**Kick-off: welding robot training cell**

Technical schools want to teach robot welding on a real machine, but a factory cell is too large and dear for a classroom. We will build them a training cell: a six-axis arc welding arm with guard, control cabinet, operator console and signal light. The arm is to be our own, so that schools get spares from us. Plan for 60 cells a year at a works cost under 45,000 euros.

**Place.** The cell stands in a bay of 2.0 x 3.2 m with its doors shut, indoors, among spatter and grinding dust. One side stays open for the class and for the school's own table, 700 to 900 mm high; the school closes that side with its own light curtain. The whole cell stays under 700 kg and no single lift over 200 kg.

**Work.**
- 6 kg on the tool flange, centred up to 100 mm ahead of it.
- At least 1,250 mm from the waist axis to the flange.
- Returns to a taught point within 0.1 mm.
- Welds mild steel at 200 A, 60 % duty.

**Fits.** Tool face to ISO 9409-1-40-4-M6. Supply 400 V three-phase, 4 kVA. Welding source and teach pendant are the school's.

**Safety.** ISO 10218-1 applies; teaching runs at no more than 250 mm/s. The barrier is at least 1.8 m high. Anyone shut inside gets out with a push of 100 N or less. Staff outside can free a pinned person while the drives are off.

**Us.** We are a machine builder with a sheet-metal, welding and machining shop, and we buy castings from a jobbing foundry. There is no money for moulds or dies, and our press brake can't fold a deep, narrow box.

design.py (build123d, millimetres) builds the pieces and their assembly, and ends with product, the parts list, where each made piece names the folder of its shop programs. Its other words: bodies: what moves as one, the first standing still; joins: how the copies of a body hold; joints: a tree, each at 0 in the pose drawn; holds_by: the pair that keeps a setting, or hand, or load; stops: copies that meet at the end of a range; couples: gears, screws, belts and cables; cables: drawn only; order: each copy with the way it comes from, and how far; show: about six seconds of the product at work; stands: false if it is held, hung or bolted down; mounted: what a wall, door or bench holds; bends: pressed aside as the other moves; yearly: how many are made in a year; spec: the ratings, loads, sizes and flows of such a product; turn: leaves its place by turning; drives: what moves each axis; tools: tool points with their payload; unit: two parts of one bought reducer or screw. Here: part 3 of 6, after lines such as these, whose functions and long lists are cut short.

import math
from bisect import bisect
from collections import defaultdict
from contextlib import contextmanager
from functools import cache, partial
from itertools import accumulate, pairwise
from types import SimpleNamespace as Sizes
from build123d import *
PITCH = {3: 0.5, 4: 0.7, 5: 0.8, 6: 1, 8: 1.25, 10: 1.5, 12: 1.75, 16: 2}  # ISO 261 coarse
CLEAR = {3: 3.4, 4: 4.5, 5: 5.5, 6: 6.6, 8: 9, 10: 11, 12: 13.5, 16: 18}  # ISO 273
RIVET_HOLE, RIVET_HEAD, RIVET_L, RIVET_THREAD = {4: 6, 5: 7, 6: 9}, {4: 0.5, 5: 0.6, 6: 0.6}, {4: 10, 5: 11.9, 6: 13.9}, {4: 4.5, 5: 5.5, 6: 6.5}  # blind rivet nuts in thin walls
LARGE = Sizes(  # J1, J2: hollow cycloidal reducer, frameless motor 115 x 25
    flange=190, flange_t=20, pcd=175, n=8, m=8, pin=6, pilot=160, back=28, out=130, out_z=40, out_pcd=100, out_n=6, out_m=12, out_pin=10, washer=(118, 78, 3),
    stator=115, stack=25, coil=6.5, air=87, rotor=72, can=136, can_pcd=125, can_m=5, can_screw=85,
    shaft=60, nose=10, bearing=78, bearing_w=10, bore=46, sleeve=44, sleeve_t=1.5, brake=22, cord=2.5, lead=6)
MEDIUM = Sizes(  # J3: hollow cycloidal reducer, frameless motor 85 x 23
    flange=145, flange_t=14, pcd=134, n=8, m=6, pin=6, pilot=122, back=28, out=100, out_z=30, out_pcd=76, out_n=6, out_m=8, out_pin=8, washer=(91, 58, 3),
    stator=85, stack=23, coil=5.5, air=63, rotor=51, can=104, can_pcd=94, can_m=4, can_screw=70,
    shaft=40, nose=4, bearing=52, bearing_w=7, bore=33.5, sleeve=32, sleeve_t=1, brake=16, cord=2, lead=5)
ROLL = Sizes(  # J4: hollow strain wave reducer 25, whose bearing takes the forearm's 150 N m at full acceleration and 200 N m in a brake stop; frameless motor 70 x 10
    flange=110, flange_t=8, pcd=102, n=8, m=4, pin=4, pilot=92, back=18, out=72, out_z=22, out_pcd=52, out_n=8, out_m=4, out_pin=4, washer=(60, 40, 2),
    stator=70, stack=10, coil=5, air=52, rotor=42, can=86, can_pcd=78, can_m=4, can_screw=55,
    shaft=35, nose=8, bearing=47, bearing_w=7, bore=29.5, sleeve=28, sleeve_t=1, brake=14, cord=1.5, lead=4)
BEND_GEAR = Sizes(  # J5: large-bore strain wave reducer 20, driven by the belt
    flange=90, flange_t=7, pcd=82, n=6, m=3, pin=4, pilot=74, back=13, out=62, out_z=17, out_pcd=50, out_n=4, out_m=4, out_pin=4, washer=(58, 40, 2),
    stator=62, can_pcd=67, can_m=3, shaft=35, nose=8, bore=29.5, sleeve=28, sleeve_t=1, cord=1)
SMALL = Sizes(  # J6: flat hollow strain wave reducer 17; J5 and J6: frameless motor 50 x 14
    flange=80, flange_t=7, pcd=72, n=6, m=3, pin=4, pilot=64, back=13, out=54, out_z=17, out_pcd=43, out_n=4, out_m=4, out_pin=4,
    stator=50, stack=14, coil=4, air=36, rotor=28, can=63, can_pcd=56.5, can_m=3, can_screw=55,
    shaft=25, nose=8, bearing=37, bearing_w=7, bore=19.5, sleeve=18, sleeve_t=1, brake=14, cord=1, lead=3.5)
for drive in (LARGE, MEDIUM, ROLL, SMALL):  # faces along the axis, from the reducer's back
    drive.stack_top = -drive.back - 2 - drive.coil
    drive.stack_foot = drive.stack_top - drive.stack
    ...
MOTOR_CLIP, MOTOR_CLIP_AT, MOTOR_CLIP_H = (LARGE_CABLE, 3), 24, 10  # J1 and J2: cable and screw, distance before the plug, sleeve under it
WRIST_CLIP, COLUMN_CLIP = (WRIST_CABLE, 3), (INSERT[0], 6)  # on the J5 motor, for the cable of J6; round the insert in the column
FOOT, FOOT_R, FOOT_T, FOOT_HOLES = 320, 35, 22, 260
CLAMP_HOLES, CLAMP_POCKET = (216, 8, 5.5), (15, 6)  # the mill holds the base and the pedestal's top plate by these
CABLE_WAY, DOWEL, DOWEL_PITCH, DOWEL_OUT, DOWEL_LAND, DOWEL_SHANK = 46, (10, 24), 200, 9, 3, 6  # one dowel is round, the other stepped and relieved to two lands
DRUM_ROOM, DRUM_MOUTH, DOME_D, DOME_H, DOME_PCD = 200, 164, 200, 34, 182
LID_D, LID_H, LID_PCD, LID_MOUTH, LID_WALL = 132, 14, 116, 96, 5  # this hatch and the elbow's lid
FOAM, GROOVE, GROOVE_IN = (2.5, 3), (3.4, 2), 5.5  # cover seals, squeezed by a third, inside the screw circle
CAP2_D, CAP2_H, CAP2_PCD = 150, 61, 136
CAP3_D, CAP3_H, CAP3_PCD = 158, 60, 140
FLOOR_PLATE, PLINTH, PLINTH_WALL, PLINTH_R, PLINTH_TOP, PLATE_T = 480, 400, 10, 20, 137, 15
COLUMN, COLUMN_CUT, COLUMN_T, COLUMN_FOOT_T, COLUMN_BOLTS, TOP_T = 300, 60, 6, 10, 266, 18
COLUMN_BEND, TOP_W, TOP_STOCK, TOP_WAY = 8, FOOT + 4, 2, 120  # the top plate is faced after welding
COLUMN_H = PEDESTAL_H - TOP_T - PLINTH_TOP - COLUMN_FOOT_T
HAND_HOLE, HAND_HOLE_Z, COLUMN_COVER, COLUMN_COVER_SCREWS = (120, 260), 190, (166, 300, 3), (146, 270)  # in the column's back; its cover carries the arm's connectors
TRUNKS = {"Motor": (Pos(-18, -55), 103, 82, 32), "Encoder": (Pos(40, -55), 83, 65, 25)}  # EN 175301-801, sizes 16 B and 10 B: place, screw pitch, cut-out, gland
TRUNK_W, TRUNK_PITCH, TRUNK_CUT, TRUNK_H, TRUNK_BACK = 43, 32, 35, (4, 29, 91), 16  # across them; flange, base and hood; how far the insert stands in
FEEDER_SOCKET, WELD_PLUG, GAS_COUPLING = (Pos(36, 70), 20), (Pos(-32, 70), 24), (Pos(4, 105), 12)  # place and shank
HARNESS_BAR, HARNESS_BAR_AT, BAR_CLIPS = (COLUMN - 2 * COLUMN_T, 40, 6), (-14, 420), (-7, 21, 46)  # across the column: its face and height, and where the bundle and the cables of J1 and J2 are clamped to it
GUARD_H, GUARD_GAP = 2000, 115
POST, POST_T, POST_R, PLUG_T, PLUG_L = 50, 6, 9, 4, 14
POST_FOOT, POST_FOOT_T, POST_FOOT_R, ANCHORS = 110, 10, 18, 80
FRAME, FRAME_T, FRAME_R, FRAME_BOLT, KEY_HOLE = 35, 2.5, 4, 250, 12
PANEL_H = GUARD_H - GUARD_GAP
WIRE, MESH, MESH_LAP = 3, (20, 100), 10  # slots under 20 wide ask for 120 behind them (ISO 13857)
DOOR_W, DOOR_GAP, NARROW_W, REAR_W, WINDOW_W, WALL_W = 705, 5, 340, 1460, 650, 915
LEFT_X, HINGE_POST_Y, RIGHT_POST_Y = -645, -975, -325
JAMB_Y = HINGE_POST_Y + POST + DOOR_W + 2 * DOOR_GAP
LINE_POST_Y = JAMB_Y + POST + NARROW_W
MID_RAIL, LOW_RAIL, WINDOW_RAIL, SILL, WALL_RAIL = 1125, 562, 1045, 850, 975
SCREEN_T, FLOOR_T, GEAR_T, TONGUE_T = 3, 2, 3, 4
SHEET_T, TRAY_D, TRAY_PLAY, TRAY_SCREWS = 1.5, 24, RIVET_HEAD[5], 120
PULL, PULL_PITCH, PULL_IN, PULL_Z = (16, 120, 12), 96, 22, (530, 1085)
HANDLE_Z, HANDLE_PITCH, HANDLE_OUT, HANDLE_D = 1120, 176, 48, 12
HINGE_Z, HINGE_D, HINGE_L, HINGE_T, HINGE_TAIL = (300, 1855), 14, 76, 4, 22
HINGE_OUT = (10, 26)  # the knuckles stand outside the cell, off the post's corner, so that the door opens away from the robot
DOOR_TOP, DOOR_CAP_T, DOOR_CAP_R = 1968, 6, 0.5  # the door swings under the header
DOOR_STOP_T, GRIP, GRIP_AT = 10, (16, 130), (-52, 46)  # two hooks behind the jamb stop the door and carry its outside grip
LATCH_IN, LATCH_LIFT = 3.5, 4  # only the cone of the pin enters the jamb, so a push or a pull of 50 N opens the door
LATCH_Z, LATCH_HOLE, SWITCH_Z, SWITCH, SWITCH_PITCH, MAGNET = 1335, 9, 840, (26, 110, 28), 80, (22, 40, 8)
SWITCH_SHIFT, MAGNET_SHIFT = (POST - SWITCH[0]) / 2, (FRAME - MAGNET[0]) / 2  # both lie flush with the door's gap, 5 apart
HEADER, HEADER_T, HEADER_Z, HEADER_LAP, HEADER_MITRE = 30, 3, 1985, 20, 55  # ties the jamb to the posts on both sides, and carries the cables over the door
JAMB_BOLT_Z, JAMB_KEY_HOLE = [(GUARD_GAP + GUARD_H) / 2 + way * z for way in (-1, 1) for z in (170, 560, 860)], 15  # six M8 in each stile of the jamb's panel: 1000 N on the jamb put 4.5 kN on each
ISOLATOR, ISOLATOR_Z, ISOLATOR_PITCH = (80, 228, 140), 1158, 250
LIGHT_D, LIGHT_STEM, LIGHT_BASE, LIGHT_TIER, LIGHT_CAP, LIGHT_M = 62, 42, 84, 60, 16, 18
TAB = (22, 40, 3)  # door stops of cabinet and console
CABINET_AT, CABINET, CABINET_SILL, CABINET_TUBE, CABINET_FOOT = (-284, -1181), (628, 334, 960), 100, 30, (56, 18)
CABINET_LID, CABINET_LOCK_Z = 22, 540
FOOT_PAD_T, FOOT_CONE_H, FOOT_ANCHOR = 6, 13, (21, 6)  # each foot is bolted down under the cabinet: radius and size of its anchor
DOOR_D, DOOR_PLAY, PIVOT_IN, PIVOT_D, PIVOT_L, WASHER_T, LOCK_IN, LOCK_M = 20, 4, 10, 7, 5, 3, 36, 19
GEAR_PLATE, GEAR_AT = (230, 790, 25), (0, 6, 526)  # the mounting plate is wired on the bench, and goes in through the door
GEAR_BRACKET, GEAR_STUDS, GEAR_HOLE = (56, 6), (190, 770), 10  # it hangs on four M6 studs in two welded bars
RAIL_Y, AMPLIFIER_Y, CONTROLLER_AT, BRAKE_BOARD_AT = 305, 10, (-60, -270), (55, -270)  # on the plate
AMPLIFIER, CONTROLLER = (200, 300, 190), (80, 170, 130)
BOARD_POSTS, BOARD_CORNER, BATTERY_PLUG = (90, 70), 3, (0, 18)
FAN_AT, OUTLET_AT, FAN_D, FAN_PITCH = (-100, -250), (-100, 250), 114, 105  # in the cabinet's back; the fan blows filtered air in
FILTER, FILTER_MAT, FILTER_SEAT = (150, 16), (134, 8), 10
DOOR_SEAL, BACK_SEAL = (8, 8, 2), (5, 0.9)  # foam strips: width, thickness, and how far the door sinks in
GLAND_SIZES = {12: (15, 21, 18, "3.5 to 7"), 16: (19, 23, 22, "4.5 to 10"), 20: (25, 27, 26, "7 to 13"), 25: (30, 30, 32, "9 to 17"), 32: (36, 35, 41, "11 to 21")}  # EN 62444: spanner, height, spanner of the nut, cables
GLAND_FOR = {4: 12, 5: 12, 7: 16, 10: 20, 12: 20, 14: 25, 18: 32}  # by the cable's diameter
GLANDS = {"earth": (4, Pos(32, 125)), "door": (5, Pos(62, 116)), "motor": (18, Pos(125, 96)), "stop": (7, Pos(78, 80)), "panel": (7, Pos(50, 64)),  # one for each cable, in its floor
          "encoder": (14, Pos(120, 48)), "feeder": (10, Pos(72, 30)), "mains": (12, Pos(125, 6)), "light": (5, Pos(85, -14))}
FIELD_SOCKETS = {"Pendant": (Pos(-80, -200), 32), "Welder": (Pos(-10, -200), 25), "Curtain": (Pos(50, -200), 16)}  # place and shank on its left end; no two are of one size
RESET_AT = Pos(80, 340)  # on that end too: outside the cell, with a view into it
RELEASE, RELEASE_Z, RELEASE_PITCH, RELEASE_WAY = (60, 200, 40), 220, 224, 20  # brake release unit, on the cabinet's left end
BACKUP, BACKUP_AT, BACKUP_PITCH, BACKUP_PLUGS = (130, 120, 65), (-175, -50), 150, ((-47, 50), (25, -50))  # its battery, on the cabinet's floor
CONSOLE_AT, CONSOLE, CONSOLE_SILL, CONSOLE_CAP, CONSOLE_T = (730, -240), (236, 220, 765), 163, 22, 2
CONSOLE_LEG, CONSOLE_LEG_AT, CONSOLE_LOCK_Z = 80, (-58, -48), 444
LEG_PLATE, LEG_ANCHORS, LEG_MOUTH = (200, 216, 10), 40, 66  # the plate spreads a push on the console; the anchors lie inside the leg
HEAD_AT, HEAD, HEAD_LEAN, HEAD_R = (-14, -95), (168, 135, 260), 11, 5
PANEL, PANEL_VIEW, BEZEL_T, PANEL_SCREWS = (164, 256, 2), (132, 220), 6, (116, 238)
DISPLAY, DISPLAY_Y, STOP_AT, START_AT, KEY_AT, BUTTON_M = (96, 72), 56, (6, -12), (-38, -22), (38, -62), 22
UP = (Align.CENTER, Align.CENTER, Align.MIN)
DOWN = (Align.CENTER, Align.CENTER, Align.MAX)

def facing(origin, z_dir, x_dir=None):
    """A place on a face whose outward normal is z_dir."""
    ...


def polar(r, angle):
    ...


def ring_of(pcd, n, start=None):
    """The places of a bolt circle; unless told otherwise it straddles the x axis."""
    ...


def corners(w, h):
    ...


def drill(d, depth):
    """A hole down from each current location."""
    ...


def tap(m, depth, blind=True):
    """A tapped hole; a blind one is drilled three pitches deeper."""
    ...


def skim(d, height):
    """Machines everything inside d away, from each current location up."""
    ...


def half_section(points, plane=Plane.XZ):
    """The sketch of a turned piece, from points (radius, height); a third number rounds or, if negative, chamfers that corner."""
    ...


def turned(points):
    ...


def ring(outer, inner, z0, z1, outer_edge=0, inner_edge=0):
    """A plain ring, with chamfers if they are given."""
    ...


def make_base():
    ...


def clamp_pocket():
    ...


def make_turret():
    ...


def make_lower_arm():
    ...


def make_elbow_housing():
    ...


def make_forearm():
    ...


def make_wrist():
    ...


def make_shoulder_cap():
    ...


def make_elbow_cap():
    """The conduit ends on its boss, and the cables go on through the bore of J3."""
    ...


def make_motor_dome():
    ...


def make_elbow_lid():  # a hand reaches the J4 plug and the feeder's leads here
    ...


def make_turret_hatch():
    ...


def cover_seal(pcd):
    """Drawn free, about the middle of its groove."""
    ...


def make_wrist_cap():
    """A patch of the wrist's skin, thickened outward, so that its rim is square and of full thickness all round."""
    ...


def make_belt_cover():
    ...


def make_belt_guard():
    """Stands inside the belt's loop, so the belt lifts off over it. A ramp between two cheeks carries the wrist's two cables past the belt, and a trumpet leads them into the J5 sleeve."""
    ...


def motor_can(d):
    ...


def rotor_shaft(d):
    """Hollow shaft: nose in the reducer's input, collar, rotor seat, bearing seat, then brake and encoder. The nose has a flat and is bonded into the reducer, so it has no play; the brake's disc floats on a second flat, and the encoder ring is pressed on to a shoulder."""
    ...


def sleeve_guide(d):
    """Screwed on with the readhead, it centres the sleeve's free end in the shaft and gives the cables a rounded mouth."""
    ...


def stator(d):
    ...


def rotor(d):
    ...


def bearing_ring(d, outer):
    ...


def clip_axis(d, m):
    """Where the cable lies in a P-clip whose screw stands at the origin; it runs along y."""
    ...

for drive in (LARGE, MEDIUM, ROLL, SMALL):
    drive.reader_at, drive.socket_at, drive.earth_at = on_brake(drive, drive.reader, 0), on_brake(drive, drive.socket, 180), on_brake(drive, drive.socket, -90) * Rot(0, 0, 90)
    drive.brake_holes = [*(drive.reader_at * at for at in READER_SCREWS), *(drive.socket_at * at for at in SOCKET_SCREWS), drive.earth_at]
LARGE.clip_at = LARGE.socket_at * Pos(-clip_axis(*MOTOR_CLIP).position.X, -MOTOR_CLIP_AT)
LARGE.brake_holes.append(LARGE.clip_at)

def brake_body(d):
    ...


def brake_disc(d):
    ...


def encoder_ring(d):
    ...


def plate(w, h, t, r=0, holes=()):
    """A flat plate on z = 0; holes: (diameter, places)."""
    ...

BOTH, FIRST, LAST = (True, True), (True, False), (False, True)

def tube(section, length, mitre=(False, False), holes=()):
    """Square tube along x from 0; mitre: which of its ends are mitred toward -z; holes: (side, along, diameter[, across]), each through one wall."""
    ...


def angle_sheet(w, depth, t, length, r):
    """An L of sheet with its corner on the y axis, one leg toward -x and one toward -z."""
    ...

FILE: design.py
def channel(w, depth, t, length, plane, r=None):
    """A U of sheet, its back on z = 0 and its legs toward -z; unless r is given, it is bent with an inside radius of one thickness."""
    with BuildPart() as part:
        with BuildSketch(plane) as outline:
            Rectangle(w, depth, align=(Align.CENTER, Align.MAX))
            fillet(outline.vertices().group_by(Axis.Y)[-1], (r or t) + t)
            with Locations((0, -t)):
                with BuildSketch(mode=Mode.PRIVATE) as inside:
                    Rectangle(w - 2 * t, depth, align=(Align.CENTER, Align.MAX))
                    fillet(inside.vertices().group_by(Axis.Y)[-1], r or t)
                add(inside.sketch, mode=Mode.SUBTRACT)
        extrude(amount=length / 2, both=True)
    return part.part


def tray(w, h, depth, t, holes=(), edge_holes=()):
    """A sheet with four flanges and relieved corners; edge_holes: (diameter, x, side, depth) in the flanges along x."""
    with BuildPart() as part:
        add(channel(w, depth, t, h - 6 * t, Plane.XZ))
        add(channel(h, depth, t, w - 6 * t, Plane.YZ))
        for d, places in holes:
            with Locations(*places):
                drill(d, t)
        for d, x, side, down in edge_holes:
            with Locations(facing((x, side * h / 2, -down), (0, side, 0))):
                drill(d, t)
    return part.part


def mesh(w, h):
    """Welded wire mesh with an edge wire; its crossings are drawn flush."""
    def gaps(size, pitch):
        n = int((size - 30) // pitch)
        return list(pairwise([(WIRE - size) / 2, *((k - n / 2) * pitch for k in range(n + 1)), (size - WIRE) / 2]))

    def square(x0, x1, z0, z1, grow):
        return Wire.make_polygon([(x0 - grow, 0, z0 - grow), (x1 + grow, 0, z0 - grow), (x1 + grow, 0, z1 + grow), (x0 - grow, 0, z1 + grow)])

    holes = [square(*across, *up, -WIRE / 2) for across in gaps(w, MESH[0]) for up in gaps(h, MESH[1])]
    return Solid.extrude(Face(square(-w / 2, w / 2, -h / 2, h / 2, 0), holes), (0, WIRE, 0))


# ======== Pedestal
CENTRE = [Pos()]
PLINTH_H = PLINTH_TOP - 2 * PLATE_T
PLINTH_TUBE = (PLINTH, PLINTH_WALL, PLINTH_R)


def make_floor_plate():
    return plate(FLOOR_PLATE, FLOOR_PLATE, PLATE_T, 8, [(CLEAR[16], corners(FLOOR_PLATE - 44, FLOOR_PLATE - 44)), (260, CENTRE)])  # anchor holes


def make_plinth():
    return tube(PLINTH_TUBE, PLINTH_H)


def make_plinth_top():
    return plate(PLINTH, PLINTH, PLATE_T, PLINTH_R, [(12, corners(COLUMN_BOLTS, COLUMN_BOLTS)), (220, CENTRE)])


def make_column_foot():
    return plate(COLUMN + 8, COLUMN + 8, COLUMN_FOOT_T, 18, [(CLEAR[12], corners(COLUMN_BOLTS, COLUMN_BOLTS)), (220, CENTRE)])


def make_column_half():
    with BuildPart() as half:
        with BuildSketch():
            for inset, mode in ((0, Mode.ADD), (COLUMN_T, Mode.SUBTRACT)):
                a, b = COLUMN / 2 - inset, COLUMN / 2 - COLUMN_CUT - inset * math.tan(math.pi / 8)
                with BuildSketch(mode=mode) as outline:
                    Polygon((a, 0), (a, b), (b, a), (-b, a), (-a, b), (-a, 0), align=None)
                    fillet(outline.vertices().filter_by_position(Axis.Y, 1, COLUMN), COLUMN_BEND + COLUMN_T - inset)
        extrude(amount=COLUMN_H)
    return half.part


COLUMN_HATCH = facing((0, COLUMN / 2, HAND_HOLE_Z), (0, 1, 0), (-1, 0, 0))
COLUMN_SCREWS = [Pos(x * COLUMN_COVER_SCREWS[0] / 2, y * COLUMN_COVER_SCREWS[1] / 2) for x in (-1, 1) for y in (-1, 0, 1)]
TRUNK_SCREWS = {kind: corners(TRUNK_PITCH, pitch) for kind, (_, pitch, *_) in TRUNKS.items()}
TOP_DOWELS = [Pos(0, way * DOWEL_PITCH / 2) for way in (-1, 1)]
BAR_SCREWS = [(clip, Pos(x, 0) * Rot(0, 0, turn) * Pos(-clip_axis(*clip).position.X, 0)) for clip, x, turn in zip((COLUMN_CLIP, MOTOR_CLIP, MOTOR_CLIP), BAR_CLIPS, (0, 180, 180))]


def make_column_back():
    with BuildPart() as half:
        add(make_column_half())
        with BuildSketch(COLUMN_HATCH):
            RectangleRounded(*HAND_HOLE, 20)
            with Locations(*COLUMN_SCREWS):
                Circle(2.5)
        extrude(amount=-COLUMN_T, mode=Mode.SUBTRACT)
    return half.part


def make_column_cover():
    """The harness has slack enough to wire it, and to torque its lugs, outside the column."""
    with BuildPart() as sheet:
        add(plate(*COLUMN_COVER, 8, [(CLEAR[5], COLUMN_SCREWS), *((m + 0.5, [at]) for at, m in (FEEDER_SOCKET, WELD_PLUG, GAS_COUPLING))]))
        with BuildSketch():
            for kind, (at, _, cut, _) in TRUNKS.items():
                with Locations(at):
                    RectangleRounded(TRUNK_CUT, cut, 2)
                    with Locations(*TRUNK_SCREWS[kind]):
                        Circle(2)
        extrude(amount=COLUMN_COVER[2], mode=Mode.SUBTRACT)
    return sheet.part


def make_harness_bar():
    return plate(*HARNESS_BAR, holes=[(m, [at]) for (_, m), at in BAR_SCREWS])


TOP_CLAMPS = ring_of(*CLAMP_HOLES[:2])


def top_plate_blank(t):
    return plate(TOP_W, TOP_W, t, FOOT_R, [(TOP_WAY, CENTRE)])


def make_top_plate():
    """Face, threads and dowel holes are cut on the welded column; the threads lie outside its wall and seam."""
    with BuildPart() as top:
        add(top_plate_blank(TOP_T))
        with Locations((0, 0, TOP_T)):
            with Locations(*corners(FOOT_HOLES, FOOT_HOLES)):
                tap(16, TOP_T, blind=False)
            for at, d in zip(TOP_DOWELS, (DOWEL[0], DOWEL_SHANK)):
                with Locations(at):
                    drill(d, TOP_T)
            with Locations(*TOP_CLAMPS):
                drill(CLAMP_HOLES[2], TOP_T)
                add(clamp_pocket().rotate(Axis.X, 180), mode=Mode.SUBTRACT)
    return top.part


def trunk_socket(kind):
    """Bulkhead base with its insert; its two sprung levers catch the hood's lugs."""
    (_, pitch, cut, _), (flange, base, _) = TRUNKS[kind], TRUNK_H
    with BuildPart() as socket:
        add(plate(TRUNK_W, pitch + 11, flange, 4, [(CLEAR[4], TRUNK_SCREWS[kind])]))
        add(plate(TRUNK_W, pitch - 10, base, 5))
        with Locations((0, 0, -TRUNK_BACK)):
            add(plate(TRUNK_CUT - 1, cut - 4, TRUNK_BACK, 2))
        with Locations((0, 0, base)):
            Box(TRUNK_CUT - 1, cut - 4, 14, align=DOWN, mode=Mode.SUBTRACT)
        with BuildSketch(Plane.XZ):
            with Locations((TRUNK_W / 2, base)):
                Polygon((0, -16), (2, -16), (2, 16), (1, 16), (0.1, 14.05), (0.8, 14.05), (0.8, -12), (0, -12), align=None)
            mirror(about=Plane.YZ)
        extrude(amount=pitch / 2 - 20, both=True)
    return socket.part


def trunk_gland(kind):
    """On the hood's lower end."""
    return facing((0, 5 - TRUNKS[kind][1] / 2, sum(TRUNK_H[1:]) / 2 + 4), (0, -1, 0))

def trunk_plug(kind):
    """Hood with its insert and its gland."""
    (_, pitch, cut, m), (_, base, top) = TRUNKS[kind], TRUNK_H
    with BuildPart() as plug:
        with Locations((0, 0, base)):
            add(plate(TRUNK_W, pitch - 10, top - base, 3))
            fillet(plug.edges().group_by(Axis.Z)[-1], 2)
            Box(TRUNK_CUT - 1.4, cut - 4.4, 13, align=DOWN)
            with Locations((0, 0, 14)):
                Box(TRUNK_W + 1.2, pitch - 40, 4, align=DOWN)
        with Locations(trunk_gland(kind)):
            add(gland_dome(m, GLANDS[kind.lower()][0]))
    return plug.part


def round_socket(m):
    """Keyed panel socket, with its plug screwed on."""
    r = m / 2
    return turned([(0, -14), (r, -14), (r, 0), (r + 5, 0), (r + 5, 5), (r + 2, 5), (r + 2, 20), (r + 4, 20), (r + 4, 48, -3), (0, 48)])


def make_welding_plug():
    """EN 60974-12, size 35-50: a pin of 13 in an insulating bush, and a stud for the cables behind."""
    r = WELD_PLUG[1] / 2
    return turned([(0, -34), (5, -34), (5, -16), (r, -16), (r, 0), (20, 0), (20, 30, 2), (15, 30), (15, 6), (6.5, 6), (6.5, 26, -1), (0, 26)])


def make_gas_coupling():
    r = GAS_COUPLING[1] / 2
    return turned([(2, -26), (3, -26), (3, -12), (r, -12), (r, 0), (9.5, 0), (9.5, 7), (8, 7), (8, 28, -1), (2.5, 28), (2.5, 7), (2, 7)])


# ======== Guard. A post's own x is up, from its foot plate; its y is the cell's y, and its z the cell's -x.
POST_TUBE, FRAME_TUBE, CABINET_SECTION = (POST, POST_T, POST_R), (FRAME, FRAME_T, FRAME_R), (CABINET_TUBE, 2, 4)
HEADER_TUBE, LEG_TUBE = (HEADER, HEADER_T, 5), (CONSOLE_LEG, 4, 8)
POST_L, JAMB_L, DOOR_STILE_L = GUARD_H - PLUG_T - POST_FOOT_T, PANEL_H - PLUG_T, DOOR_TOP - DOOR_CAP_T - GUARD_GAP
BOLT_Z = (GUARD_GAP + FRAME_BOLT, GUARD_H - FRAME_BOLT)
DOOR_SHIFT = (POST - FRAME) / 2  # the door is flush with the posts' inner faces
HEADER_Y = HINGE_POST_Y - HEADER_LAP
HEADER_L, HEADER_BOLTS = LINE_POST_Y + HEADER_LAP - HEADER_Y, [y - HEADER_Y for y in (HINGE_POST_Y, JAMB_Y, LINE_POST_Y)]
MAGNET_SCREWS = [Pos(0, 12), Pos(0, -12)]
SIGNAL_Z, SIGNAL_D = 1900, 12  # holes for the signal cables


def post(sides, more=()):
    holes = [(side, z, 6) for side in sides for z in BOLT_Z] + [("-y", 28, 7), *more]  # panel bolts, vent
    return tube(POST_TUBE, POST_L, holes=[(side, z - POST_FOOT_T, *rest) for side, z, *rest in holes])


def make_hinge_post():
    return post([], [("+z", HEADER_Z, 8)])


def make_line_post():
    return post(["+y"], [*(("-y", z, 8) for z in JAMB_BOLT_Z), ("+z", HEADER_Z, 8)])


def make_corner_post():
    return post(["-y", "-z"])


def make_light_post():
    return post(["+y"], [("+z", SIGNAL_Z, SIGNAL_D)])


def make_end_post():
    return post(["-y"], [("+y", ISOLATOR_Z + way * ISOLATOR_PITCH / 2, 6) for way in (-1, 1)])


def jamb(holes):
    return tube(POST_TUBE, JAMB_L, holes=[(side, z - GUARD_GAP, *rest) for side, z, *rest in holes])


def make_door_jamb():
    return jamb([*[("+y", z, 8) for z in JAMB_BOLT_Z], ("+z", HEADER_Z, 8), ("-y", LATCH_Z, LATCH_HOLE, -DOOR_SHIFT), ("+z", SIGNAL_Z, SIGNAL_D), ("-z", SWITCH_Z, SIGNAL_D, SWITCH_SHIFT - 4),
                 *[("-z", SWITCH_Z + way * SWITCH_PITCH / 2, 4, SWITCH_SHIFT) for way in (-1, 1)]])


def make_wall_jamb():
    return jamb([("+z", z, 6) for z in BOLT_Z])


def make_door_header():
    """Its front end is cut on the slant, back to the hinge post; the first screw is driven through it."""
    with BuildPart() as header:
        add(tube(HEADER_TUBE, HEADER_L, holes=[*(("-y", x, CLEAR[8]) for x in HEADER_BOLTS), *(("+y", x, JAMB_KEY_HOLE) for x in HEADER_BOLTS[1:])]))
        split(bisect_by=Plane((0, -HEADER / 2, 0), z_dir=(*polar(1, -HEADER_MITRE), 0)))
    return header.part


def make_post_foot():
    return plate(POST_FOOT, POST_FOOT, POST_FOOT_T, POST_FOOT_R, [(CLEAR[10], [Pos(-ANCHORS / 2, ANCHORS / 2), Pos(ANCHORS / 2, -ANCHORS / 2)])])  # anchor holes


def make_post_plug():
    with BuildPart() as plug:
        with BuildSketch():
            RectangleRounded(POST, POST, POST_R)
        extrude(amount=PLUG_T)
        with BuildSketch():
            RectangleRounded(POST - 2 * POST_T + 0.09, POST - 2 * POST_T + 0.09, POST_R - POST_T + 0.045)
            Rectangle(POST - 2 * POST_T - 6, POST - 2 * POST_T - 6, mode=Mode.SUBTRACT)
        extrude(amount=-PLUG_L)
    return plug.part


def make_light_plate():
    return plate(POST, POST, PLUG_T, POST_R, [(LIGHT_M, CENTRE)])


def make_stile():
    return tube(FRAME_TUBE, PANEL_H, BOTH, [(side, x, d) for side, d in (("+z", CLEAR[6]), ("-z", KEY_HOLE)) for x in (FRAME_BOLT, PANEL_H - FRAME_BOLT)])


def make_jamb_stile():
    return tube(FRAME_TUBE, PANEL_H, BOTH, [(side, z - GUARD_GAP, d) for side, d in (("+z", CLEAR[8]), ("-z", JAMB_KEY_HOLE)) for z in JAMB_BOLT_Z])


def make_end_stile():
    return tube(FRAME_TUBE, PANEL_H, BOTH, [("+z", x, RIVET_HOLE[6]) for x in (FRAME_BOLT, PANEL_H - FRAME_BOLT)])


def make_hinge_stile():
    return tube(FRAME_TUBE, DOOR_STILE_L, FIRST, [("-z", 100, 5)])


def make_lock_stile():
    top = GUARD_GAP + DOOR_STILE_L
    handle = [(side, top - HANDLE_Z + way * HANDLE_PITCH / 2, d) for side, d in (("+y", KEY_HOLE), ("-y", CLEAR[6])) for way in (-1, 1)]
    magnet = [("-y", top - SWITCH_Z + at.position.Y, RIVET_HOLE[4], MAGNET_SHIFT) for at in MAGNET_SCREWS]
    return tube(FRAME_TUBE, DOOR_STILE_L, LAST, [*handle, *magnet, ("-z", top - LATCH_Z, 16), ("+z", top - LATCH_Z, 16)])


def make_door_cap():
    """The door's top bar is flat: with the header behind it, it is as deep as the other top rails."""
    with BuildPart() as cap:
        with BuildSketch(Plane.YZ):
            RectangleRounded(FRAME, DOOR_CAP_T, DOOR_CAP_R, align=(Align.CENTER, Align.MIN))
        extrude(amount=DOOR_W / 2, both=True)
    return cap.part


def make_door_stop():
    """Welded to the lock stile, whose outer edge is the origin, it reaches round the jamb."""
    jamb, (x, y) = FRAME - POST, GRIP_AT
    with BuildPart() as hook:
        with BuildSketch() as outline:
            Polygon((0, -24), (0, -FRAME_R - 1), (jamb, DOOR_GAP - 2), (jamb, 34), (x + 4, y + 22), (x - 20, y), (2 * jamb, -2), align=None)
            fillet(outline.vertices().filter_by_position(Axis.X, x - 21, 2 * jamb), 12)
        extrude(amount=DOOR_STOP_T)
    return hook.part


def make_door_grip():
    with BuildPart() as grip:
        Cylinder(GRIP[0] / 2, GRIP[1], align=DOWN)
    return grip.part


def tray_nuts(width, side, start=0):
    return [(side, x - start, RIVET_HOLE[5]) for x in (TRAY_SCREWS, width - TRAY_SCREWS)]


def make_door_rail():
    return tube(FRAME_TUBE, DOOR_W, BOTH)


def make_narrow_rail():
    return tube(FRAME_TUBE, NARROW_W, BOTH)


def make_rear_rail():
    return tube(FRAME_TUBE, REAR_W, BOTH)


def make_window_top_rail():
    return tube(FRAME_TUBE, WINDOW_W, BOTH, tray_nuts(WINDOW_W, "-y"))


def make_window_foot_rail():
    return tube(FRAME_TUBE, WINDOW_W, BOTH, tray_nuts(WINDOW_W, "-z"))


def make_wall_rail():
    return tube(FRAME_TUBE, WALL_W, BOTH, tray_nuts(WALL_W, "-z"))


def cross_rail(width, holes=()):
    return tube(FRAME_TUBE, width - 2 * FRAME, holes=holes or [("-z", 40, 4.5)])  # a closed rail is vented


def make_narrow_bar():
    return cross_rail(NARROW_W)


def make_rear_bar():
    return cross_rail(REAR_W)


def make_window_bar():
    return cross_rail(WINDOW_W)


def make_window_sill():
    return cross_rail(WINDOW_W, tray_nuts(WINDOW_W, "-y", FRAME) + tray_nuts(WINDOW_W, "-z", FRAME))


def make_wall_bar():
    return cross_rail(WALL_W, tray_nuts(WALL_W, "+z", FRAME) + tray_nuts(WALL_W, "-z", FRAME))


def opening(low, high):
    """Middle and height of the room between two rails."""
    return (low + high) / 2, high - low - FRAME


FOOT_RAIL, TOP_RAIL = GUARD_GAP + FRAME / 2, GUARD_H - FRAME / 2
UNDER_WINDOW, WALL_LOW, WALL_HIGH = opening(FOOT_RAIL, SILL), opening(FOOT_RAIL, WALL_RAIL), opening(WALL_RAIL, TOP_RAIL)
WINDOW_HIGH, WINDOW_LOW = opening(WINDOW_RAIL, TOP_RAIL), opening(SILL, WINDOW_RAIL)


def pull_at(width, room, side, z):
    return Pos(side * (width / 2 - FRAME - PULL_IN), z - room[0])


PULL_SCREWS = [Pos(0, PULL_PITCH / 2), Pos(0, -PULL_PITCH / 2)]
FRONT_PULL, REAR_PULL = pull_at(WINDOW_W, UNDER_WINDOW, 1, PULL_Z[0]), pull_at(WALL_W, WALL_HIGH, -1, PULL_Z[1])


def wall_sheet(width, room, pull=None):
    edge = [(CLEAR[5], x * (width / 2 - TRAY_SCREWS), side, FRAME / 2) for x in (-1, 1) for side in (-1, 1)]
    return tray(width - 2 * FRAME - 4, room[1] - 2 * TRAY_PLAY, TRAY_D + 4, SHEET_T, [(CLEAR[4], [pull * at for at in PULL_SCREWS])] if pull else [], edge)


def make_window_sheet():
    return wall_sheet(WINDOW_W, UNDER_WINDOW, FRONT_PULL)


def make_upper_sheet():
    return wall_sheet(WALL_W, WALL_HIGH, REAR_PULL)


def make_lower_sheet():
    return wall_sheet(WALL_W, WALL_LOW)


SCREEN_SCREWS = corners(WINDOW_W - 2 * TRAY_SCREWS, TOP_RAIL - SILL)


def make_welding_screen():
    return plate(WINDOW_W - 30, TOP_RAIL - SILL + 32, SCREEN_T, 5, [(10, SCREEN_SCREWS)])  # the holes leave it room to expand


MESH_FOOT, MESH_TOP, DOOR_MESH_TOP = GUARD_GAP + FRAME - MESH_LAP, GUARD_H - FRAME + MESH_LAP, DOOR_TOP - 1


def panel_mesh(width, top=MESH_TOP):
    return mesh(width - 2 * (FRAME - MESH_LAP), top - MESH_FOOT)


def make_pull():
    with BuildPart() as pull:
        Box(*PULL, align=UP)
        fillet(pull.edges().group_by(Axis.Z)[-1], 3)
        with Locations(*PULL_SCREWS):
            skim(4, 9)
    return pull.part


def make_door_handle():
    with BuildPart() as handle:
        with BuildLine(Plane.YZ) as path:
            FilletPolyline((-HANDLE_PITCH / 2, 0), (-HANDLE_PITCH / 2, HANDLE_OUT), (HANDLE_PITCH / 2, HANDLE_OUT), (HANDLE_PITCH / 2, 0), radius=18)
        with BuildSketch(Location((0, -HANDLE_PITCH / 2))):
            Circle(HANDLE_D / 2)
        sweep(path=path.line)
        with Locations((0, HANDLE_PITCH / 2), (0, -HANDLE_PITCH / 2)):
            skim(6, 14)
    return handle.part


def make_pin_leaf():
    """The post's half of a weld-on cranked hinge: it wraps round to the post's inner face, and has the pin and the stop at 90 degrees."""
    r, half, t, (out, ahead) = HINGE_D / 2, HINGE_L / 2, HINGE_T, HINGE_OUT
    low = (Align.MIN, Align.MIN, Align.MAX)
    with BuildPart() as leaf:
        Cylinder(r, half, align=DOWN)
        Cylinder(4, half - 10, align=UP)
        with Locations((0, -ahead)):
            Box(out + POST + t, t, half, align=low)
            Box(t + 2, ahead, half, align=low)
        with Locations((out + POST, -ahead - HINGE_TAIL, half)):
            Box(t, HINGE_TAIL + t, HINGE_L, align=low)
        with Locations((-r, 0, -1)):
            Box(t, 19, 11, align=low)
        with Locations((-r, r + 1, half - 10)):
            Box(t, 11, half, align=low)
    return leaf.part


def make_eye_leaf():
    """The door's half: a flag to the outer face of the hinge stile."""
    r, half, reach = HINGE_D / 2, HINGE_L / 2, HINGE_OUT[0] + POST - FRAME
    with BuildPart() as leaf:
        Cylinder(r, half, align=UP)
        with Locations((reach, r - HINGE_T)):
            Box(reach, 2 * (r - HINGE_T), half, align=(Align.MAX, Align.MAX, Align.MIN))
            Box(HINGE_T, 16, half, align=(Align.MAX, Align.MAX, Align.MIN))
        skim(8.1, half - 9)
    return leaf.part


def make_plunger_body():
    return turned([(4.05, -FRAME), (8, -FRAME), (8, 0), (11, 0), (11, 8), (4.05, 8)])


def make_plunger_pin():
    return turned([(0, -FRAME - DOOR_GAP - LATCH_IN), (4, -FRAME - DOOR_GAP - LATCH_IN, -LATCH_IN), (4, 8), (6, 8), (6, 24), (12, 28), (12, 40, 4), (0, 40)])


def make_door_switch():
    with BuildPart() as switch:
        Box(*SWITCH, align=UP)
        fillet(switch.edges().filter_by(Axis.Y), 3)
        with Locations((0, SWITCH_PITCH / 2, SWITCH[2]), (0, -SWITCH_PITCH / 2, SWITCH[2])):
            drill(CLEAR[4], SWITCH[2])
            drill(8, 6)
    return switch.part


def make_switch_magnet():
    return plate(*MAGNET, 3, [(CLEAR[4], MAGNET_SCREWS)])


def make_stop_tab():
    return plate(*TAB)


def make_isolator():
    w, h, deep = ISOLATOR
    with BuildPart() as box:
        Box(w, h, deep, align=UP)
        fillet(box.edges().filter_by(Axis.Y), 6)
        add(plate(30, ISOLATOR_PITCH + 20, 3, 5, [(CLEAR[6], [Pos(0, ISOLATOR_PITCH / 2), Pos(0, -ISOLATOR_PITCH / 2)])]))
        with Locations((0, 0, deep)):  # its handle
            Cylinder(26, 4, align=UP)
            Box(12, 56, 18, align=UP)
    return box.part


def make_light_base():
    r, top = LIGHT_D / 2, LIGHT_STEM + LIGHT_BASE
    return turned([(5.5, -10), (LIGHT_M / 2, -10), (LIGHT_M / 2, 0), (14, 0), (14, 4), (10, 4), (10, LIGHT_STEM), (r, LIGHT_STEM, 10), (r, top - 20), (r - 1, top - 19), (r, top - 18), (r, top), (0, top), (0, LIGHT_STEM + 10), (5.5, LIGHT_STEM + 10)])


def make_light_tier():
    r = LIGHT_D / 2
    return turned([(r - 3, 0), (r, 0), (r, LIGHT_TIER - 4), (r - 3, LIGHT_TIER - 4)])


def make_light_ring():
    return ring(LIGHT_D, 8, 0, 4)


def make_light_cap():
    return turned([(0, 0), (LIGHT_D / 2, 0), (LIGHT_D / 2, LIGHT_CAP, 6), (0, LIGHT_CAP)])


# ======== Cabinet
CABINET_IN = (CABINET[0] - 2 * CABINET_TUBE, CABINET[1] - 2 * CABINET_TUBE)
CABINET_TOP = CABINET[2] - SHEET_T
CABINET_PANEL_H = CABINET_TOP - CABINET_SILL - 2
CABINET_DOOR = (CABINET_IN[1] - 2 * DOOR_PLAY, CABINET_TOP - CABINET_TUBE - CABINET_SILL - 2 * WASHER_T)
CABINET_DOOR_Z = CABINET_SILL + WASHER_T + CABINET_DOOR[1] / 2
CABINET_POST_L, PANEL_Z = CABINET_TOP - CABINET_FOOT[1] - 3, CABINET_SILL + CABINET_PANEL_H / 2
BACK_ROWS = (-380, 0, 380)  # screws of the back
BACK_SCREWS = [Pos(way * (CABINET[0] - CABINET_TUBE) / 2, z) for way in (-1, 1) for z in BACK_ROWS]
FAN_SCREWS = corners(FAN_PITCH, FAN_PITCH)
BACK_SHIFT = CABINET_LID - 3  # the back ends just under the lid's rim
RELEASE_SCREWS = [Pos(0, way * RELEASE_PITCH / 2) for way in (-1, 1)]
BACKUP_SCREWS = [Pos(way * BACKUP_PITCH / 2, 0) for way in (-1, 1)]


def make_cabinet_post():
    return tube(CABINET_SECTION, CABINET_POST_L)


def make_cabinet_rear_post():
    return tube(CABINET_SECTION, CABINET_POST_L, holes=[("+y", PANEL_Z + z - CABINET_FOOT[1] - 3, RIVET_HOLE[5]) for z in BACK_ROWS])


def make_cabinet_rail():
    return tube(CABINET_SECTION, CABINET_IN[0], holes=[("-z", 40, 4.5)])


def make_cabinet_sill():
    return tube(CABINET_SECTION, CABINET_IN[1], holes=[("+z", x, RIVET_HOLE[5], way * (CABINET_TUBE / 2 - PIVOT_IN)) for x, way in ((DOOR_PLAY + PIVOT_IN + 2, 1), (CABINET_IN[1] - DOOR_PLAY - PIVOT_IN - 2, 1))])


def make_cabinet_floor():
    return plate(*CABINET_IN, FLOOR_T, holes=[*((GLAND_FOR[d] + 0.5, [at]) for d, at in GLANDS.values()), (RIVET_HOLE[5], [Pos(*BACKUP_AT) * at for at in BACKUP_SCREWS])])


def make_cabinet_front():
    return tray(CABINET_IN[0], CABINET_TOP - CABINET_TUBE - CABINET_SILL, DOOR_D, SHEET_T)


def make_cabinet_back():
    with BuildPart() as back:
        with BuildSketch():
            with Locations((0, -BACK_SHIFT)):
                RectangleRounded(CABINET[0] - 8, CABINET_PANEL_H, 3)
            with Locations(*BACK_SCREWS):
                Circle(CLEAR[5] / 2, mode=Mode.SUBTRACT)
            with Locations(FAN_AT, OUTLET_AT):
                Circle(FAN_D / 2, mode=Mode.SUBTRACT)
                with Locations(*FAN_SCREWS):
                    Circle(CLEAR[4] / 2, mode=Mode.SUBTRACT)
        extrude(amount=-SHEET_T)
    return back.part


def make_air_filter():
    """Its steel louvres slope down, so that no spatter reaches the mat."""
    size, deep = FILTER
    with BuildPart() as grille:
        add(plate(size, size, deep, 6))
        Box(FILTER_MAT[0], FILTER_MAT[0], FILTER_MAT[1], align=UP, mode=Mode.SUBTRACT)
        with Locations((0, 0, (deep + FILTER_MAT[1]) / 2)), GridLocations(1, 11, 1, 11):
            Box(FAN_PITCH - 16, 5, 18, rotation=(45, 0, 0), mode=Mode.SUBTRACT)
        with Locations(*FAN_SCREWS):
            Cylinder(5.5, deep, align=UP)
            skim(CLEAR[4], deep)
            with Locations((0, 0, FILTER_SEAT)):
                skim(8, deep)
    return grille.part


def make_filter_mat():
    return plate(FILTER_MAT[0], FILTER_MAT[0], FILTER_MAT[1], holes=[(11, FAN_SCREWS)])


def strip_frame(w, h, wide, t, gap=None):
    """A foam strip laid round a rectangle; gap: the height at which it leaves its left side to the lock's tab."""
    with BuildPart() as strip:
        with BuildSketch():
            Rectangle(w, h)
            Rectangle(w - 2 * wide, h - 2 * wide, mode=Mode.SUBTRACT)
            if gap is not None:
                with Locations((-w / 2, gap)):
                    Rectangle(3 * wide, TAB[1], mode=Mode.SUBTRACT)
        extrude(amount=-t)
    return strip.part


def make_back_seal():
    return strip_frame(CABINET_IN[0] + 8 + 2 * BACK_SEAL[0], CABINET_TOP - CABINET_TUBE - CABINET_SILL + 8 + 2 * BACK_SEAL[0], *BACK_SEAL)


def make_door_seal():
    return strip_frame(CABINET_IN[1], CABINET_DOOR[1] + 2 * WASHER_T, *DOOR_SEAL[:2], CABINET_LOCK_Z - CABINET_DOOR_Z)


def make_release_unit():
    """One hold-to-run button for each axis, sunk behind a rim."""
    w, h, deep = RELEASE
    with BuildPart() as unit:
        add(plate(w, h, deep, 6))
        add(plate(30, RELEASE_PITCH + 20, 2, 5, [(CLEAR[5], RELEASE_SCREWS)]))
        with Locations((0, 0, deep)), GridLocations(1, h / 6 - 2, 1, 6):
            drill(24, 8)
            with Locations((0, 0, -8)):
                Cylinder(9, 5, align=UP)
        add(ring(RELEASE_WAY - 0.4, RELEASE_WAY - 4, -5, 0, outer_edge=0.5))  # bush for its cables
    return unit.part


def make_release_battery():
    """Two sealed batteries and their charger in one box, with a plug each for release unit and supply."""
    w, h, deep = BACKUP
    with BuildPart() as unit:
        Box(w, h, deep, align=UP)
        add(plate(BACKUP_PITCH + 20, h, 2, 4, [(CLEAR[5], BACKUP_SCREWS)]))
        with Locations((0, 0, deep)), Locations(*BACKUP_PLUGS):
            Box(16, 16, 10, align=UP)
    return unit.part


def make_cabinet_end():
    release = [(RELEASE_WAY, [Pos(0, RELEASE_Z)]), (RIVET_HOLE[5], [Pos(0, RELEASE_Z) * at for at in RELEASE_SCREWS])]
    return tray(CABINET_IN[1], CABINET_PANEL_H, DOOR_D, SHEET_T, [*release, (BUTTON_M + 0.4, [RESET_AT]), *((m + 0.5, [at]) for at, m in FIELD_SOCKETS.values())])


def pivot_door(size, lock_z):
    """A folded door that turns on two pins near its right edge."""
    return tray(*size, DOOR_D, SHEET_T, [(LOCK_M + 0.3, [Pos(LOCK_IN - size[0] / 2, lock_z)])], [(PIVOT_D + 0.3, size[0] / 2 - PIVOT_IN - 2, side, PIVOT_IN) for side in (-1, 1)])


def make_cabinet_door():
    return pivot_door(CABINET_DOOR, CABINET_LOCK_Z - CABINET_DOOR_Z)


def make_cabinet_lid():
    return tray(CABINET[0] + 7, CABINET[1] + 7, CABINET_LID, SHEET_T)


def make_foot_insert():
    with BuildPart() as insert:
        add(plate(CABINET_TUBE, CABINET_TUBE, 3, 4))
        add(plate(CABINET_TUBE - 4.4, CABINET_TUBE - 4.4, 26, 2))
        skim(10, 26)
    return insert.part


def make_foot_pad():
    r, (anchor, m) = CABINET_FOOT[0] / 2, FOOT_ANCHOR
    with BuildPart() as pad:
        revolve(half_section([(0, 0), (r, 0, 1), (r, FOOT_PAD_T, 1.5), (anchor - m, FOOT_PAD_T), (9, FOOT_CONE_H), (0, FOOT_CONE_H)]), Axis.Z)
        with Locations((anchor, 0)):
            skim(CLEAR[m], FOOT_PAD_T)
    return pad.part


def make_levelling_foot():
    """The spindle; it turns in its pad on a ball, which is left off"""
    h = CABINET_FOOT[1]
    return turned([(0, FOOT_CONE_H), (9, FOOT_CONE_H), (9, h), (5, h), (5, h + 24), (0, h + 24)])


def make_pivot_bush():
    return ring(PIVOT_D, 5.3, 0, PIVOT_L)


def make_pivot_washer():
    return ring(14, PIVOT_D + 0.3, 0, 2)


LOCK_L = DOOR_D + TAB[2] + 0.5  # the tongue turns in with this play behind the welded tab
TONGUE_W, TONGUE_RAMP = 24, (1.5, 25)  # land and angle of its ramp


def make_lock_barrel():
    return turned([(6.05, 3), (12, 3, -1), (12, 0), (LOCK_M / 2, 0), (LOCK_M / 2, -LOCK_L), (6.05, -LOCK_L)])


def lock_plug(handle):
    with BuildPart() as plug:
        revolve(half_section([(0, -LOCK_L - 0.1), (6, -LOCK_L - 0.1), (6, 3.1), (8, 3.1), (8, 5), (0, 5)]), Axis.Z)
        with Locations((0, 0, -LOCK_L - 0.1)):
            Box(8, 8, TONGUE_T - 0.1, align=DOWN)
        with Locations((0, 0, -LOCK_L - TONGUE_T)):
            skim(4, 10)
        with Locations((0, 0, 5)):
            if handle:
                Cylinder(6, 10, align=UP)
                with Locations((0, 0, 10)):
                    add(plate(20, 120, 9, 4))
            else:
                Box(1.5, 9, 8, mode=Mode.SUBTRACT)  # key slot
    return plug.part


def make_lock_tongue(ramp=True):
    """The ramp on its leading edge draws the door into its seal."""
    with BuildPart() as tongue:
        with BuildSketch():
            with Locations((-7, 0)):
                RectangleRounded(40, TONGUE_W, 6)
            Rectangle(8.2, 8.2, mode=Mode.SUBTRACT)
        extrude(amount=TONGUE_T)
        if ramp:
            split(bisect_by=Plane(Pos(0, TONGUE_W / 2, TONGUE_RAMP[0]) * Rot(-TONGUE_RAMP[1], 0, 0)), keep=Keep.BOTTOM)
    return tongue.part


# The controller's gear: the plate's x is across the cabinet, its y is up
RAIL_SCREWS = [Pos(x, RAIL_Y) for x in (-100, 100)]
AMPLIFIER_SCREWS = [Pos(0, AMPLIFIER_Y) * at for at in corners(150, AMPLIFIER[1] + 20)]
CONTROLLER_SCREWS = [Pos(*CONTROLLER_AT) * Pos(0, way * (CONTROLLER[1] / 2 + 10)) for way in (-1, 1)]
GEAR_NUTS = RAIL_SCREWS + AMPLIFIER_SCREWS + CONTROLLER_SCREWS
GEAR_BOLTS = corners(*GEAR_STUDS)
BRAKE_POSTS = [Pos(*BRAKE_BOARD_AT) * Rot(0, 0, 90) * at for at in corners(*BOARD_POSTS)]


def make_gear_plate():
    w, h, deep = GEAR_PLATE
    with BuildPart() as part:
        with Locations(Pos(0, 0, -GEAR_T) * Rot(180, 0, 0)):
            add(channel(w, deep, GEAR_T, h, Plane.XZ))
        with Locations(*GEAR_BOLTS):
            drill(GEAR_HOLE, GEAR_T)
        with Locations(*GEAR_NUTS):
            drill(RIVET_HOLE[5], GEAR_T)
        with Locations(*BRAKE_POSTS):
            tap(3, GEAR_T, blind=False)
    return part.part


BRACKET_Y = GEAR_AT[2] - (CABINET_SILL - 8 + FLOOR_T) - GEAR_BRACKET[0] / 2  # from the plate's middle; the lower bar stands on the floor


def make_gear_bracket():
    return plate(CABINET_IN[1], *GEAR_BRACKET, holes=[(6, [Pos(GEAR_AT[1] + way * GEAR_STUDS[0] / 2, BRACKET_Y - GEAR_STUDS[1] / 2) for way in (-1, 1)])])


def wall_unit(size, screws):
    """A boxed unit with mounting ears, vents and two rows of plugs."""
    w, h, deep = size
    with BuildPart() as unit:
        Box(w, h, deep, align=UP)
        add(plate(w, h + 40, 2, 4, [(CLEAR[5], screws)]))
        with Locations((0, 0, deep)), GridLocations(30, h / 3, int(w // 32), 2):
            Box(16, 44, 10, align=UP)
        with Locations((0, h / 2, deep / 2)), GridLocations(12, 1, int(w // 14), 1):
            Box(5, 6, deep * 0.7, mode=Mode.SUBTRACT)
    return unit.part


def make_servo_amplifier():
    return wall_unit(AMPLIFIER, corners(150, AMPLIFIER[1] + 20))


def make_controller():
    return wall_unit(CONTROLLER, [Pos(0, way * (CONTROLLER[1] / 2 + 10)) for way in (-1, 1)])


def make_top_hat_rail():
    """EN 60715, 35 x 7.5."""
    with BuildPart() as rail:
        with BuildSketch(Plane.YZ):
            Polygon((-13.5, 0), (13.5, 0), (13.5, 6.5), (17.5, 6.5), (17.5, 7.5), (12.5, 7.5), (12.5, 1), (-12.5, 1), (-12.5, 7.5), (-17.5, 7.5), (-17.5, 6.5), (-13.5, 6.5), align=None)
        extrude(amount=110, both=True)
        with Locations((100, 0, 1), (-100, 0, 1)):
            drill(CLEAR[5], 1)
    return rail.part


def rail_unit(w, h, deep):
    """A unit that snaps onto the top-hat rail."""
    with BuildPart() as unit:
        with BuildSketch(Plane.YZ):
            Polygon((-h / 2, 4), (-17, 4), (-17, 6.45), (-17.55, 6.45), (-17.55, 7.5), (17.55, 7.5), (17.55, 6.45), (17, 6.45), (17, 4), (h / 2, 4), (h / 2, deep - 22), (h / 2 - 16, deep - 22), (h / 2 - 16, deep),
                    (16 - h / 2, deep), (16 - h / 2, deep - 22), (-h / 2, deep - 22), align=None)
        extrude(amount=w / 2, both=True)
    return unit.part


def make_fan():
    with BuildPart() as fan:
        add(plate(120, 120, 25, 6, [(FAN_D, CENTRE), (4, corners(FAN_PITCH, FAN_PITCH))]))
        Cylinder(22, 24, align=UP)
        with PolarLocations(39, 5):
            Box(38, 3, 20, align=UP)
    return fan.part


def gland_dome(m, d):
    """Body and dome nut, tightened on a cable of d."""
    flats, high, *_ = GLAND_SIZES[m]
    return turned([(d / 2, 0), (flats / 2, 0), (flats / 2, 6), (flats / 2 - 1.5, 6), (flats / 2 - 1.5, 9), (flats / 2, 9), (flats / 2, high, 4), (d / 2, high)])


def cable_gland(d):
    m = GLAND_FOR[d]
    with BuildPart() as gland:
        add(gland_dome(m, d))
        add(ring(m, m - 4, -9, 0))
    return gland.part


# ======== Console
CONSOLE_DECK = CONSOLE[2] - CONSOLE_CAP - CONSOLE_T
CONSOLE_DOOR = (CONSOLE[0] - 2 * CONSOLE_T - 2 * DOOR_PLAY, CONSOLE_DECK - CONSOLE_SILL - 2 * WASHER_T)
CONSOLE_DOOR_Z = (CONSOLE_DECK + CONSOLE_SILL) / 2
CONSOLE_PIVOT = (CONSOLE_DOOR[0] / 2 - PIVOT_IN - 2, PIVOT_IN - CONSOLE[1] / 2)
HEAD_MIDDLE = Pos(HEAD_AT[0], HEAD_AT[1] + HEAD[1] / 2)
CONSOLE_GLANDS = {"stop": Pos(-60, 202), "panel": Pos(-60, 238)}
HEAD_FRONT = PANEL[2] + BEZEL_T
HEAD_FACE = Pos(0, HEAD_FRONT) * Rot(90 - HEAD_LEAN, 0, 0) * Pos(0, HEAD[2] / 2 / math.cos(math.radians(HEAD_LEAN)))


LEG_PLATE_AT = Pos((LEG_PLATE[0] - CONSOLE[0]) / 2 + 2, 0)


def make_console_foot():
    return plate(POST_FOOT, POST_FOOT, POST_FOOT_T, POST_FOOT_R, [(CLEAR[10], [Pos(way * LEG_ANCHORS / 2, 0) for way in (-1, 1)])])


def make_console_leg():
    return tube(LEG_TUBE, CONSOLE_SILL - CONSOLE_T - LEG_PLATE[2] - POST_FOOT_T, holes=[("+y", 20, 8)])


def make_leg_plate():
    return plate(*LEG_PLATE, 6, [(LEG_MOUTH, [LEG_PLATE_AT.inverse() * Pos(*CONSOLE_LEG_AT)])])


def make_console_floor():
    return tray(CONSOLE[0] + 6, CONSOLE[1] + 6, CONSOLE_CAP + 4, CONSOLE_T, [(RIVET_HOLE[5], [Pos(*CONSOLE_PIVOT)]), (LEG_MOUTH, [Pos(*CONSOLE_LEG_AT)])])


def make_console_shell():
    with BuildPart() as shell:
        with Locations((CONSOLE[0] / 2, 0)):
            add(angle_sheet(CONSOLE[0], CONSOLE[1], CONSOLE_T, CONSOLE_DECK - CONSOLE_SILL, CONSOLE_T))
        for name, at in CONSOLE_GLANDS.items():
            with Locations(at):
                drill(GLAND_FOR[GLANDS[name][0]] + 0.5, CONSOLE_T)
    return shell.part


def make_console_side():  # welded on: the brake can't fold so deep a U
    return plate(CONSOLE[1] - CONSOLE_T, CONSOLE_DECK - CONSOLE_SILL, CONSOLE_T)


def make_console_deck():
    with BuildPart() as deck:
        add(plate(*CONSOLE[:2], CONSOLE_T, 3, [(RIVET_HOLE[5], [Pos(*CONSOLE_PIVOT)])]))
        with BuildSketch(HEAD_MIDDLE):
            RectangleRounded(HEAD[0], HEAD[1] - 20, 8)
        extrude(amount=CONSOLE_T, mode=Mode.SUBTRACT)
    return deck.part


def make_console_top():
    return tray(*CONSOLE[:2], CONSOLE_CAP, CONSOLE_T, [(60, [HEAD_MIDDLE])])


def make_console_door():
    return pivot_door(CONSOLE_DOOR, CONSOLE_LOCK_Z - CONSOLE_DOOR_Z)


def make_head_body():
    """Front and sides of the console's head, folded from one sheet; z is square to the front."""
    w, deep, h = HEAD
    t, fold, lean = CONSOLE_T, HEAD_R + CONSOLE_T + 1, math.radians(HEAD_LEAN)
    middle, back, top = h / 2 / math.cos(lean), deep - HEAD_FRONT - t, h - t
    low, high = fold * math.tan(lean) - middle, top / math.cos(lean) - middle
    upright = lambda y, z: (y * math.sin(lean) + z * math.cos(lean) - middle, z * math.sin(lean) - y * math.cos(lean))
    with BuildPart() as head:
        with Locations((0, (low + high) / 2)):
            add(channel(w, fold, t, high - low, Plane.XZ, HEAD_R))
        with BuildSketch(Plane.YZ.offset(w / 2 - t), Plane.YZ.offset(-w / 2)):
            Polygon((low, -fold), upright(back, 0), upright(back, top - HEAD_R), upright(back - HEAD_R, top), upright(top * math.tan(lean) + 2 * fold, top), (high, -fold), align=None)
        extrude(amount=t)
        with BuildSketch():
            RectangleRounded(PANEL_VIEW[0] - 8, PANEL_VIEW[1] - 8, 6)
            with Locations(*corners(*PANEL_SCREWS)):
                Circle(RIVET_HOLE[4] / 2)
        extrude(amount=-t, mode=Mode.SUBTRACT)
    return head.part


def make_head_hood():
    return angle_sheet(HEAD[1] - HEAD_FRONT - HEAD[2] * math.tan(math.radians(HEAD_LEAN)), HEAD[2], CONSOLE_T, HEAD[0], HEAD_R)


def make_head_bezel():
    with BuildPart() as bezel:
        add(plate(*PANEL[:2], BEZEL_T, 10, [(CLEAR[4], corners(*PANEL_SCREWS))]))
        with BuildSketch():
            RectangleRounded(*PANEL_VIEW, 6)
        extrude(amount=BEZEL_T, mode=Mode.SUBTRACT)
    return bezel.part


def make_control_panel():
    with BuildPart() as panel:
        add(plate(*PANEL, 10, [(CLEAR[4], corners(*PANEL_SCREWS)), (BUTTON_M + 0.4, [Pos(*at) for at in (STOP_AT, START_AT, KEY_AT)])]))
        with Locations((0, DISPLAY_Y)):
            Box(*DISPLAY, 10, mode=Mode.SUBTRACT)
    return panel.part


def make_display():
    with BuildPart() as display:
        add(plate(DISPLAY[0] + 8, DISPLAY[1] + 8, 3, 3))
        Box(DISPLAY[0] - 0.4, DISPLAY[1] - 0.4, 28, align=DOWN)
        with Locations((0, 0, 3)):
            Box(DISPLAY[0] - 6, DISPLAY[1] - 6, 2, mode=Mode.SUBTRACT)
        with Locations((0, 0, -PANEL[2] - 0.05)):
            Box(DISPLAY[0] + 1, 16, 3, align=DOWN)  # its spring clips
    return display.part


def panel_control(knob):
    """A control for a 22 mm hole, with its contact block; knob: the outline above the bezel."""
    r = BUTTON_M / 2
    return turned([(0, -42), (r - 1, -42), (r - 1, -16), (r, -16), (r, 0), (r + 3.5, 0), (r + 3.5, 7), *knob])


# ======== List of pieces
WHITE, GREY, SLATE, BLACK, YELLOW = "#dcdcd8 paint", "#54595e paint", "#41484e paint", "#292a2a paint", "#dfb630 paint"

DARK, STEEL, IRON, CAST_AL, BAR_AL = "#26272a plastic", "mild steel S235", "cast iron", "aluminium A356", "aluminium 6061-T6"
PIECES, MAKERS = {}, {}


def made(name, maker, material, finish, folder=None):
    MAKERS[name], PIECES[name] = maker, {"folder": folder or name.lower().replace(" ", "_"), "material": material, "finish": finish}


def bought(name, maker, what, material=None, finish=None, grams=None, threads=None):
    given = {"bought": what, "material": material, "finish": finish, "grams": grams, "threads": threads}
    MAKERS[name], PIECES[name] = maker, {key: value for key, value in given.items() if value}


def threads(places, m, depth, male=False, pitch=None):
    """Threads that run down from each place."""
    return [{"male": male, "d": m, "pitch": pitch or PITCH[m], "from": list(at.position), "to": list((at * Pos(0, 0, -depth)).position)} for at in places]


@cache
def piece(name):
    return MAKERS[name]()


FLIP = Rot(180, 0, 0)
for name, maker, material in (("Base", make_base, IRON), ("Turret", make_turret, IRON), ("Lower arm", make_lower_arm, CAST_AL), ("Elbow housing", make_elbow_housing, CAST_AL), ("Forearm", make_forearm, CAST_AL),
                              ("Wrist", make_wrist, CAST_AL), ("Shoulder cap", make_shoulder_cap, "PA12"), ("Elbow cap", make_elbow_cap, "PA12"), ("Motor dome", make_motor_dome, "PA12"),
                              ("Elbow lid", make_elbow_lid, "PA12"), ("Turret hatch", make_turret_hatch, "PA12"), ("Belt cover", make_belt_cover, "PA12"), ("Wrist cap", make_wrist_cap, "PA12")):
    made(name, maker, material, WHITE)
made("Belt guard", make_belt_guard, "PA12", "white plastic")
SEALS = {CAP2_PCD: "Shoulder cap seal", CAP3_PCD: "Elbow cap seal", DOME_PCD: "Motor dome seal", LID_PCD: "Lid seal"}
for pcd, name in SEALS.items():
    bought(name, partial(cover_seal, pcd), f"self-adhesive EPDM foam strip 2.5 x 3, laid in a ring of {pcd - 2 * GROOVE_IN:g}", "foam", "black foam", 1)

DRIVES = {"Large": LARGE, "Medium": MEDIUM, "Roll": ROLL, "Small": SMALL}
GEARS = {"Large": LARGE, "Medium": MEDIUM, "Roll": ROLL, "Bend": BEND_GEAR, "Turn": SMALL}
RATIO = {"Large": -105, "Medium": -105, "Roll": -80, "Bend": -50, "Turn": -50}  # seen from the case, input and output turn against each other
for size, motor, brake, bearing, grams in (("Large", "115 x 25, 400 V, 4.3 N m, 3100 rpm", "10 N m", "6812", (920, 370, 1500, 130, 40)),
                                           ("Medium", "85 x 23, 400 V, 2.4 N m, 3300 rpm", "4 N m", "6808", (480, 200, 700, 60, 17)),
                                           ("Roll", "70 x 10, 400 V, 0.74 N m, 4500 rpm", "1.2 N m", "6807", (160, 60, 360, 35, 15)),
                                           ("Small", "50 x 14, 400 V, 0.42 N m, 5000 rpm", "0.8 N m", "6805", (110, 45, 190, 15, 11))):
    d = DRIVES[size]
    made(f"{size} motor can", partial(motor_can, d), BAR_AL, "black anodised aluminium")
    made(f"{size} rotor shaft", partial(rotor_shaft, d), "steel C45", "blackened steel")
    made(f"{size} sleeve guide", partial(sleeve_guide, d), "PA12", "white plastic")
    bought(f"{size} stator", partial(stator, d), f"frameless servo motor {motor}", "laminated steel and copper", "copper", grams[0])
    bought(f"{size} rotor", partial(rotor, d), f"frameless servo motor {motor}", "steel with neodymium magnets", "nickel", grams[1])
    brake = f"hollow-shaft spring-applied brake {brake}, 24 V, bore {d.shaft - 1}"
    bought(f"{size} brake", partial(brake_body, d), brake, STEEL, "zinc steel", grams[2], threads(d.brake_holes, 3, 7))
    bought(f"{size} brake disc", partial(brake_disc, d), brake, "steel with linings", "black", grams[3])
    bought(f"{size} encoder ring", partial(encoder_ring, d), f"magnetic ring {d.ring} for an absolute encoder", "steel", "black", d.ring // 2)
    for side in ("outer", "inner"):
        bought(f"{size} bearing {side} ring", partial(bearing_ring, d, side == "outer"), f"BEARING {bearing}" if d is SMALL else f"thin section ball bearing {bearing}-2RS", "bearing steel 100Cr6", "steel", grams[4])
O_RINGS = {"Large": "Large O-ring", "Medium": "Medium O-ring", "Roll": "Roll O-ring", "Bend": "Bend O-ring", "Turn": "Small O-ring"}
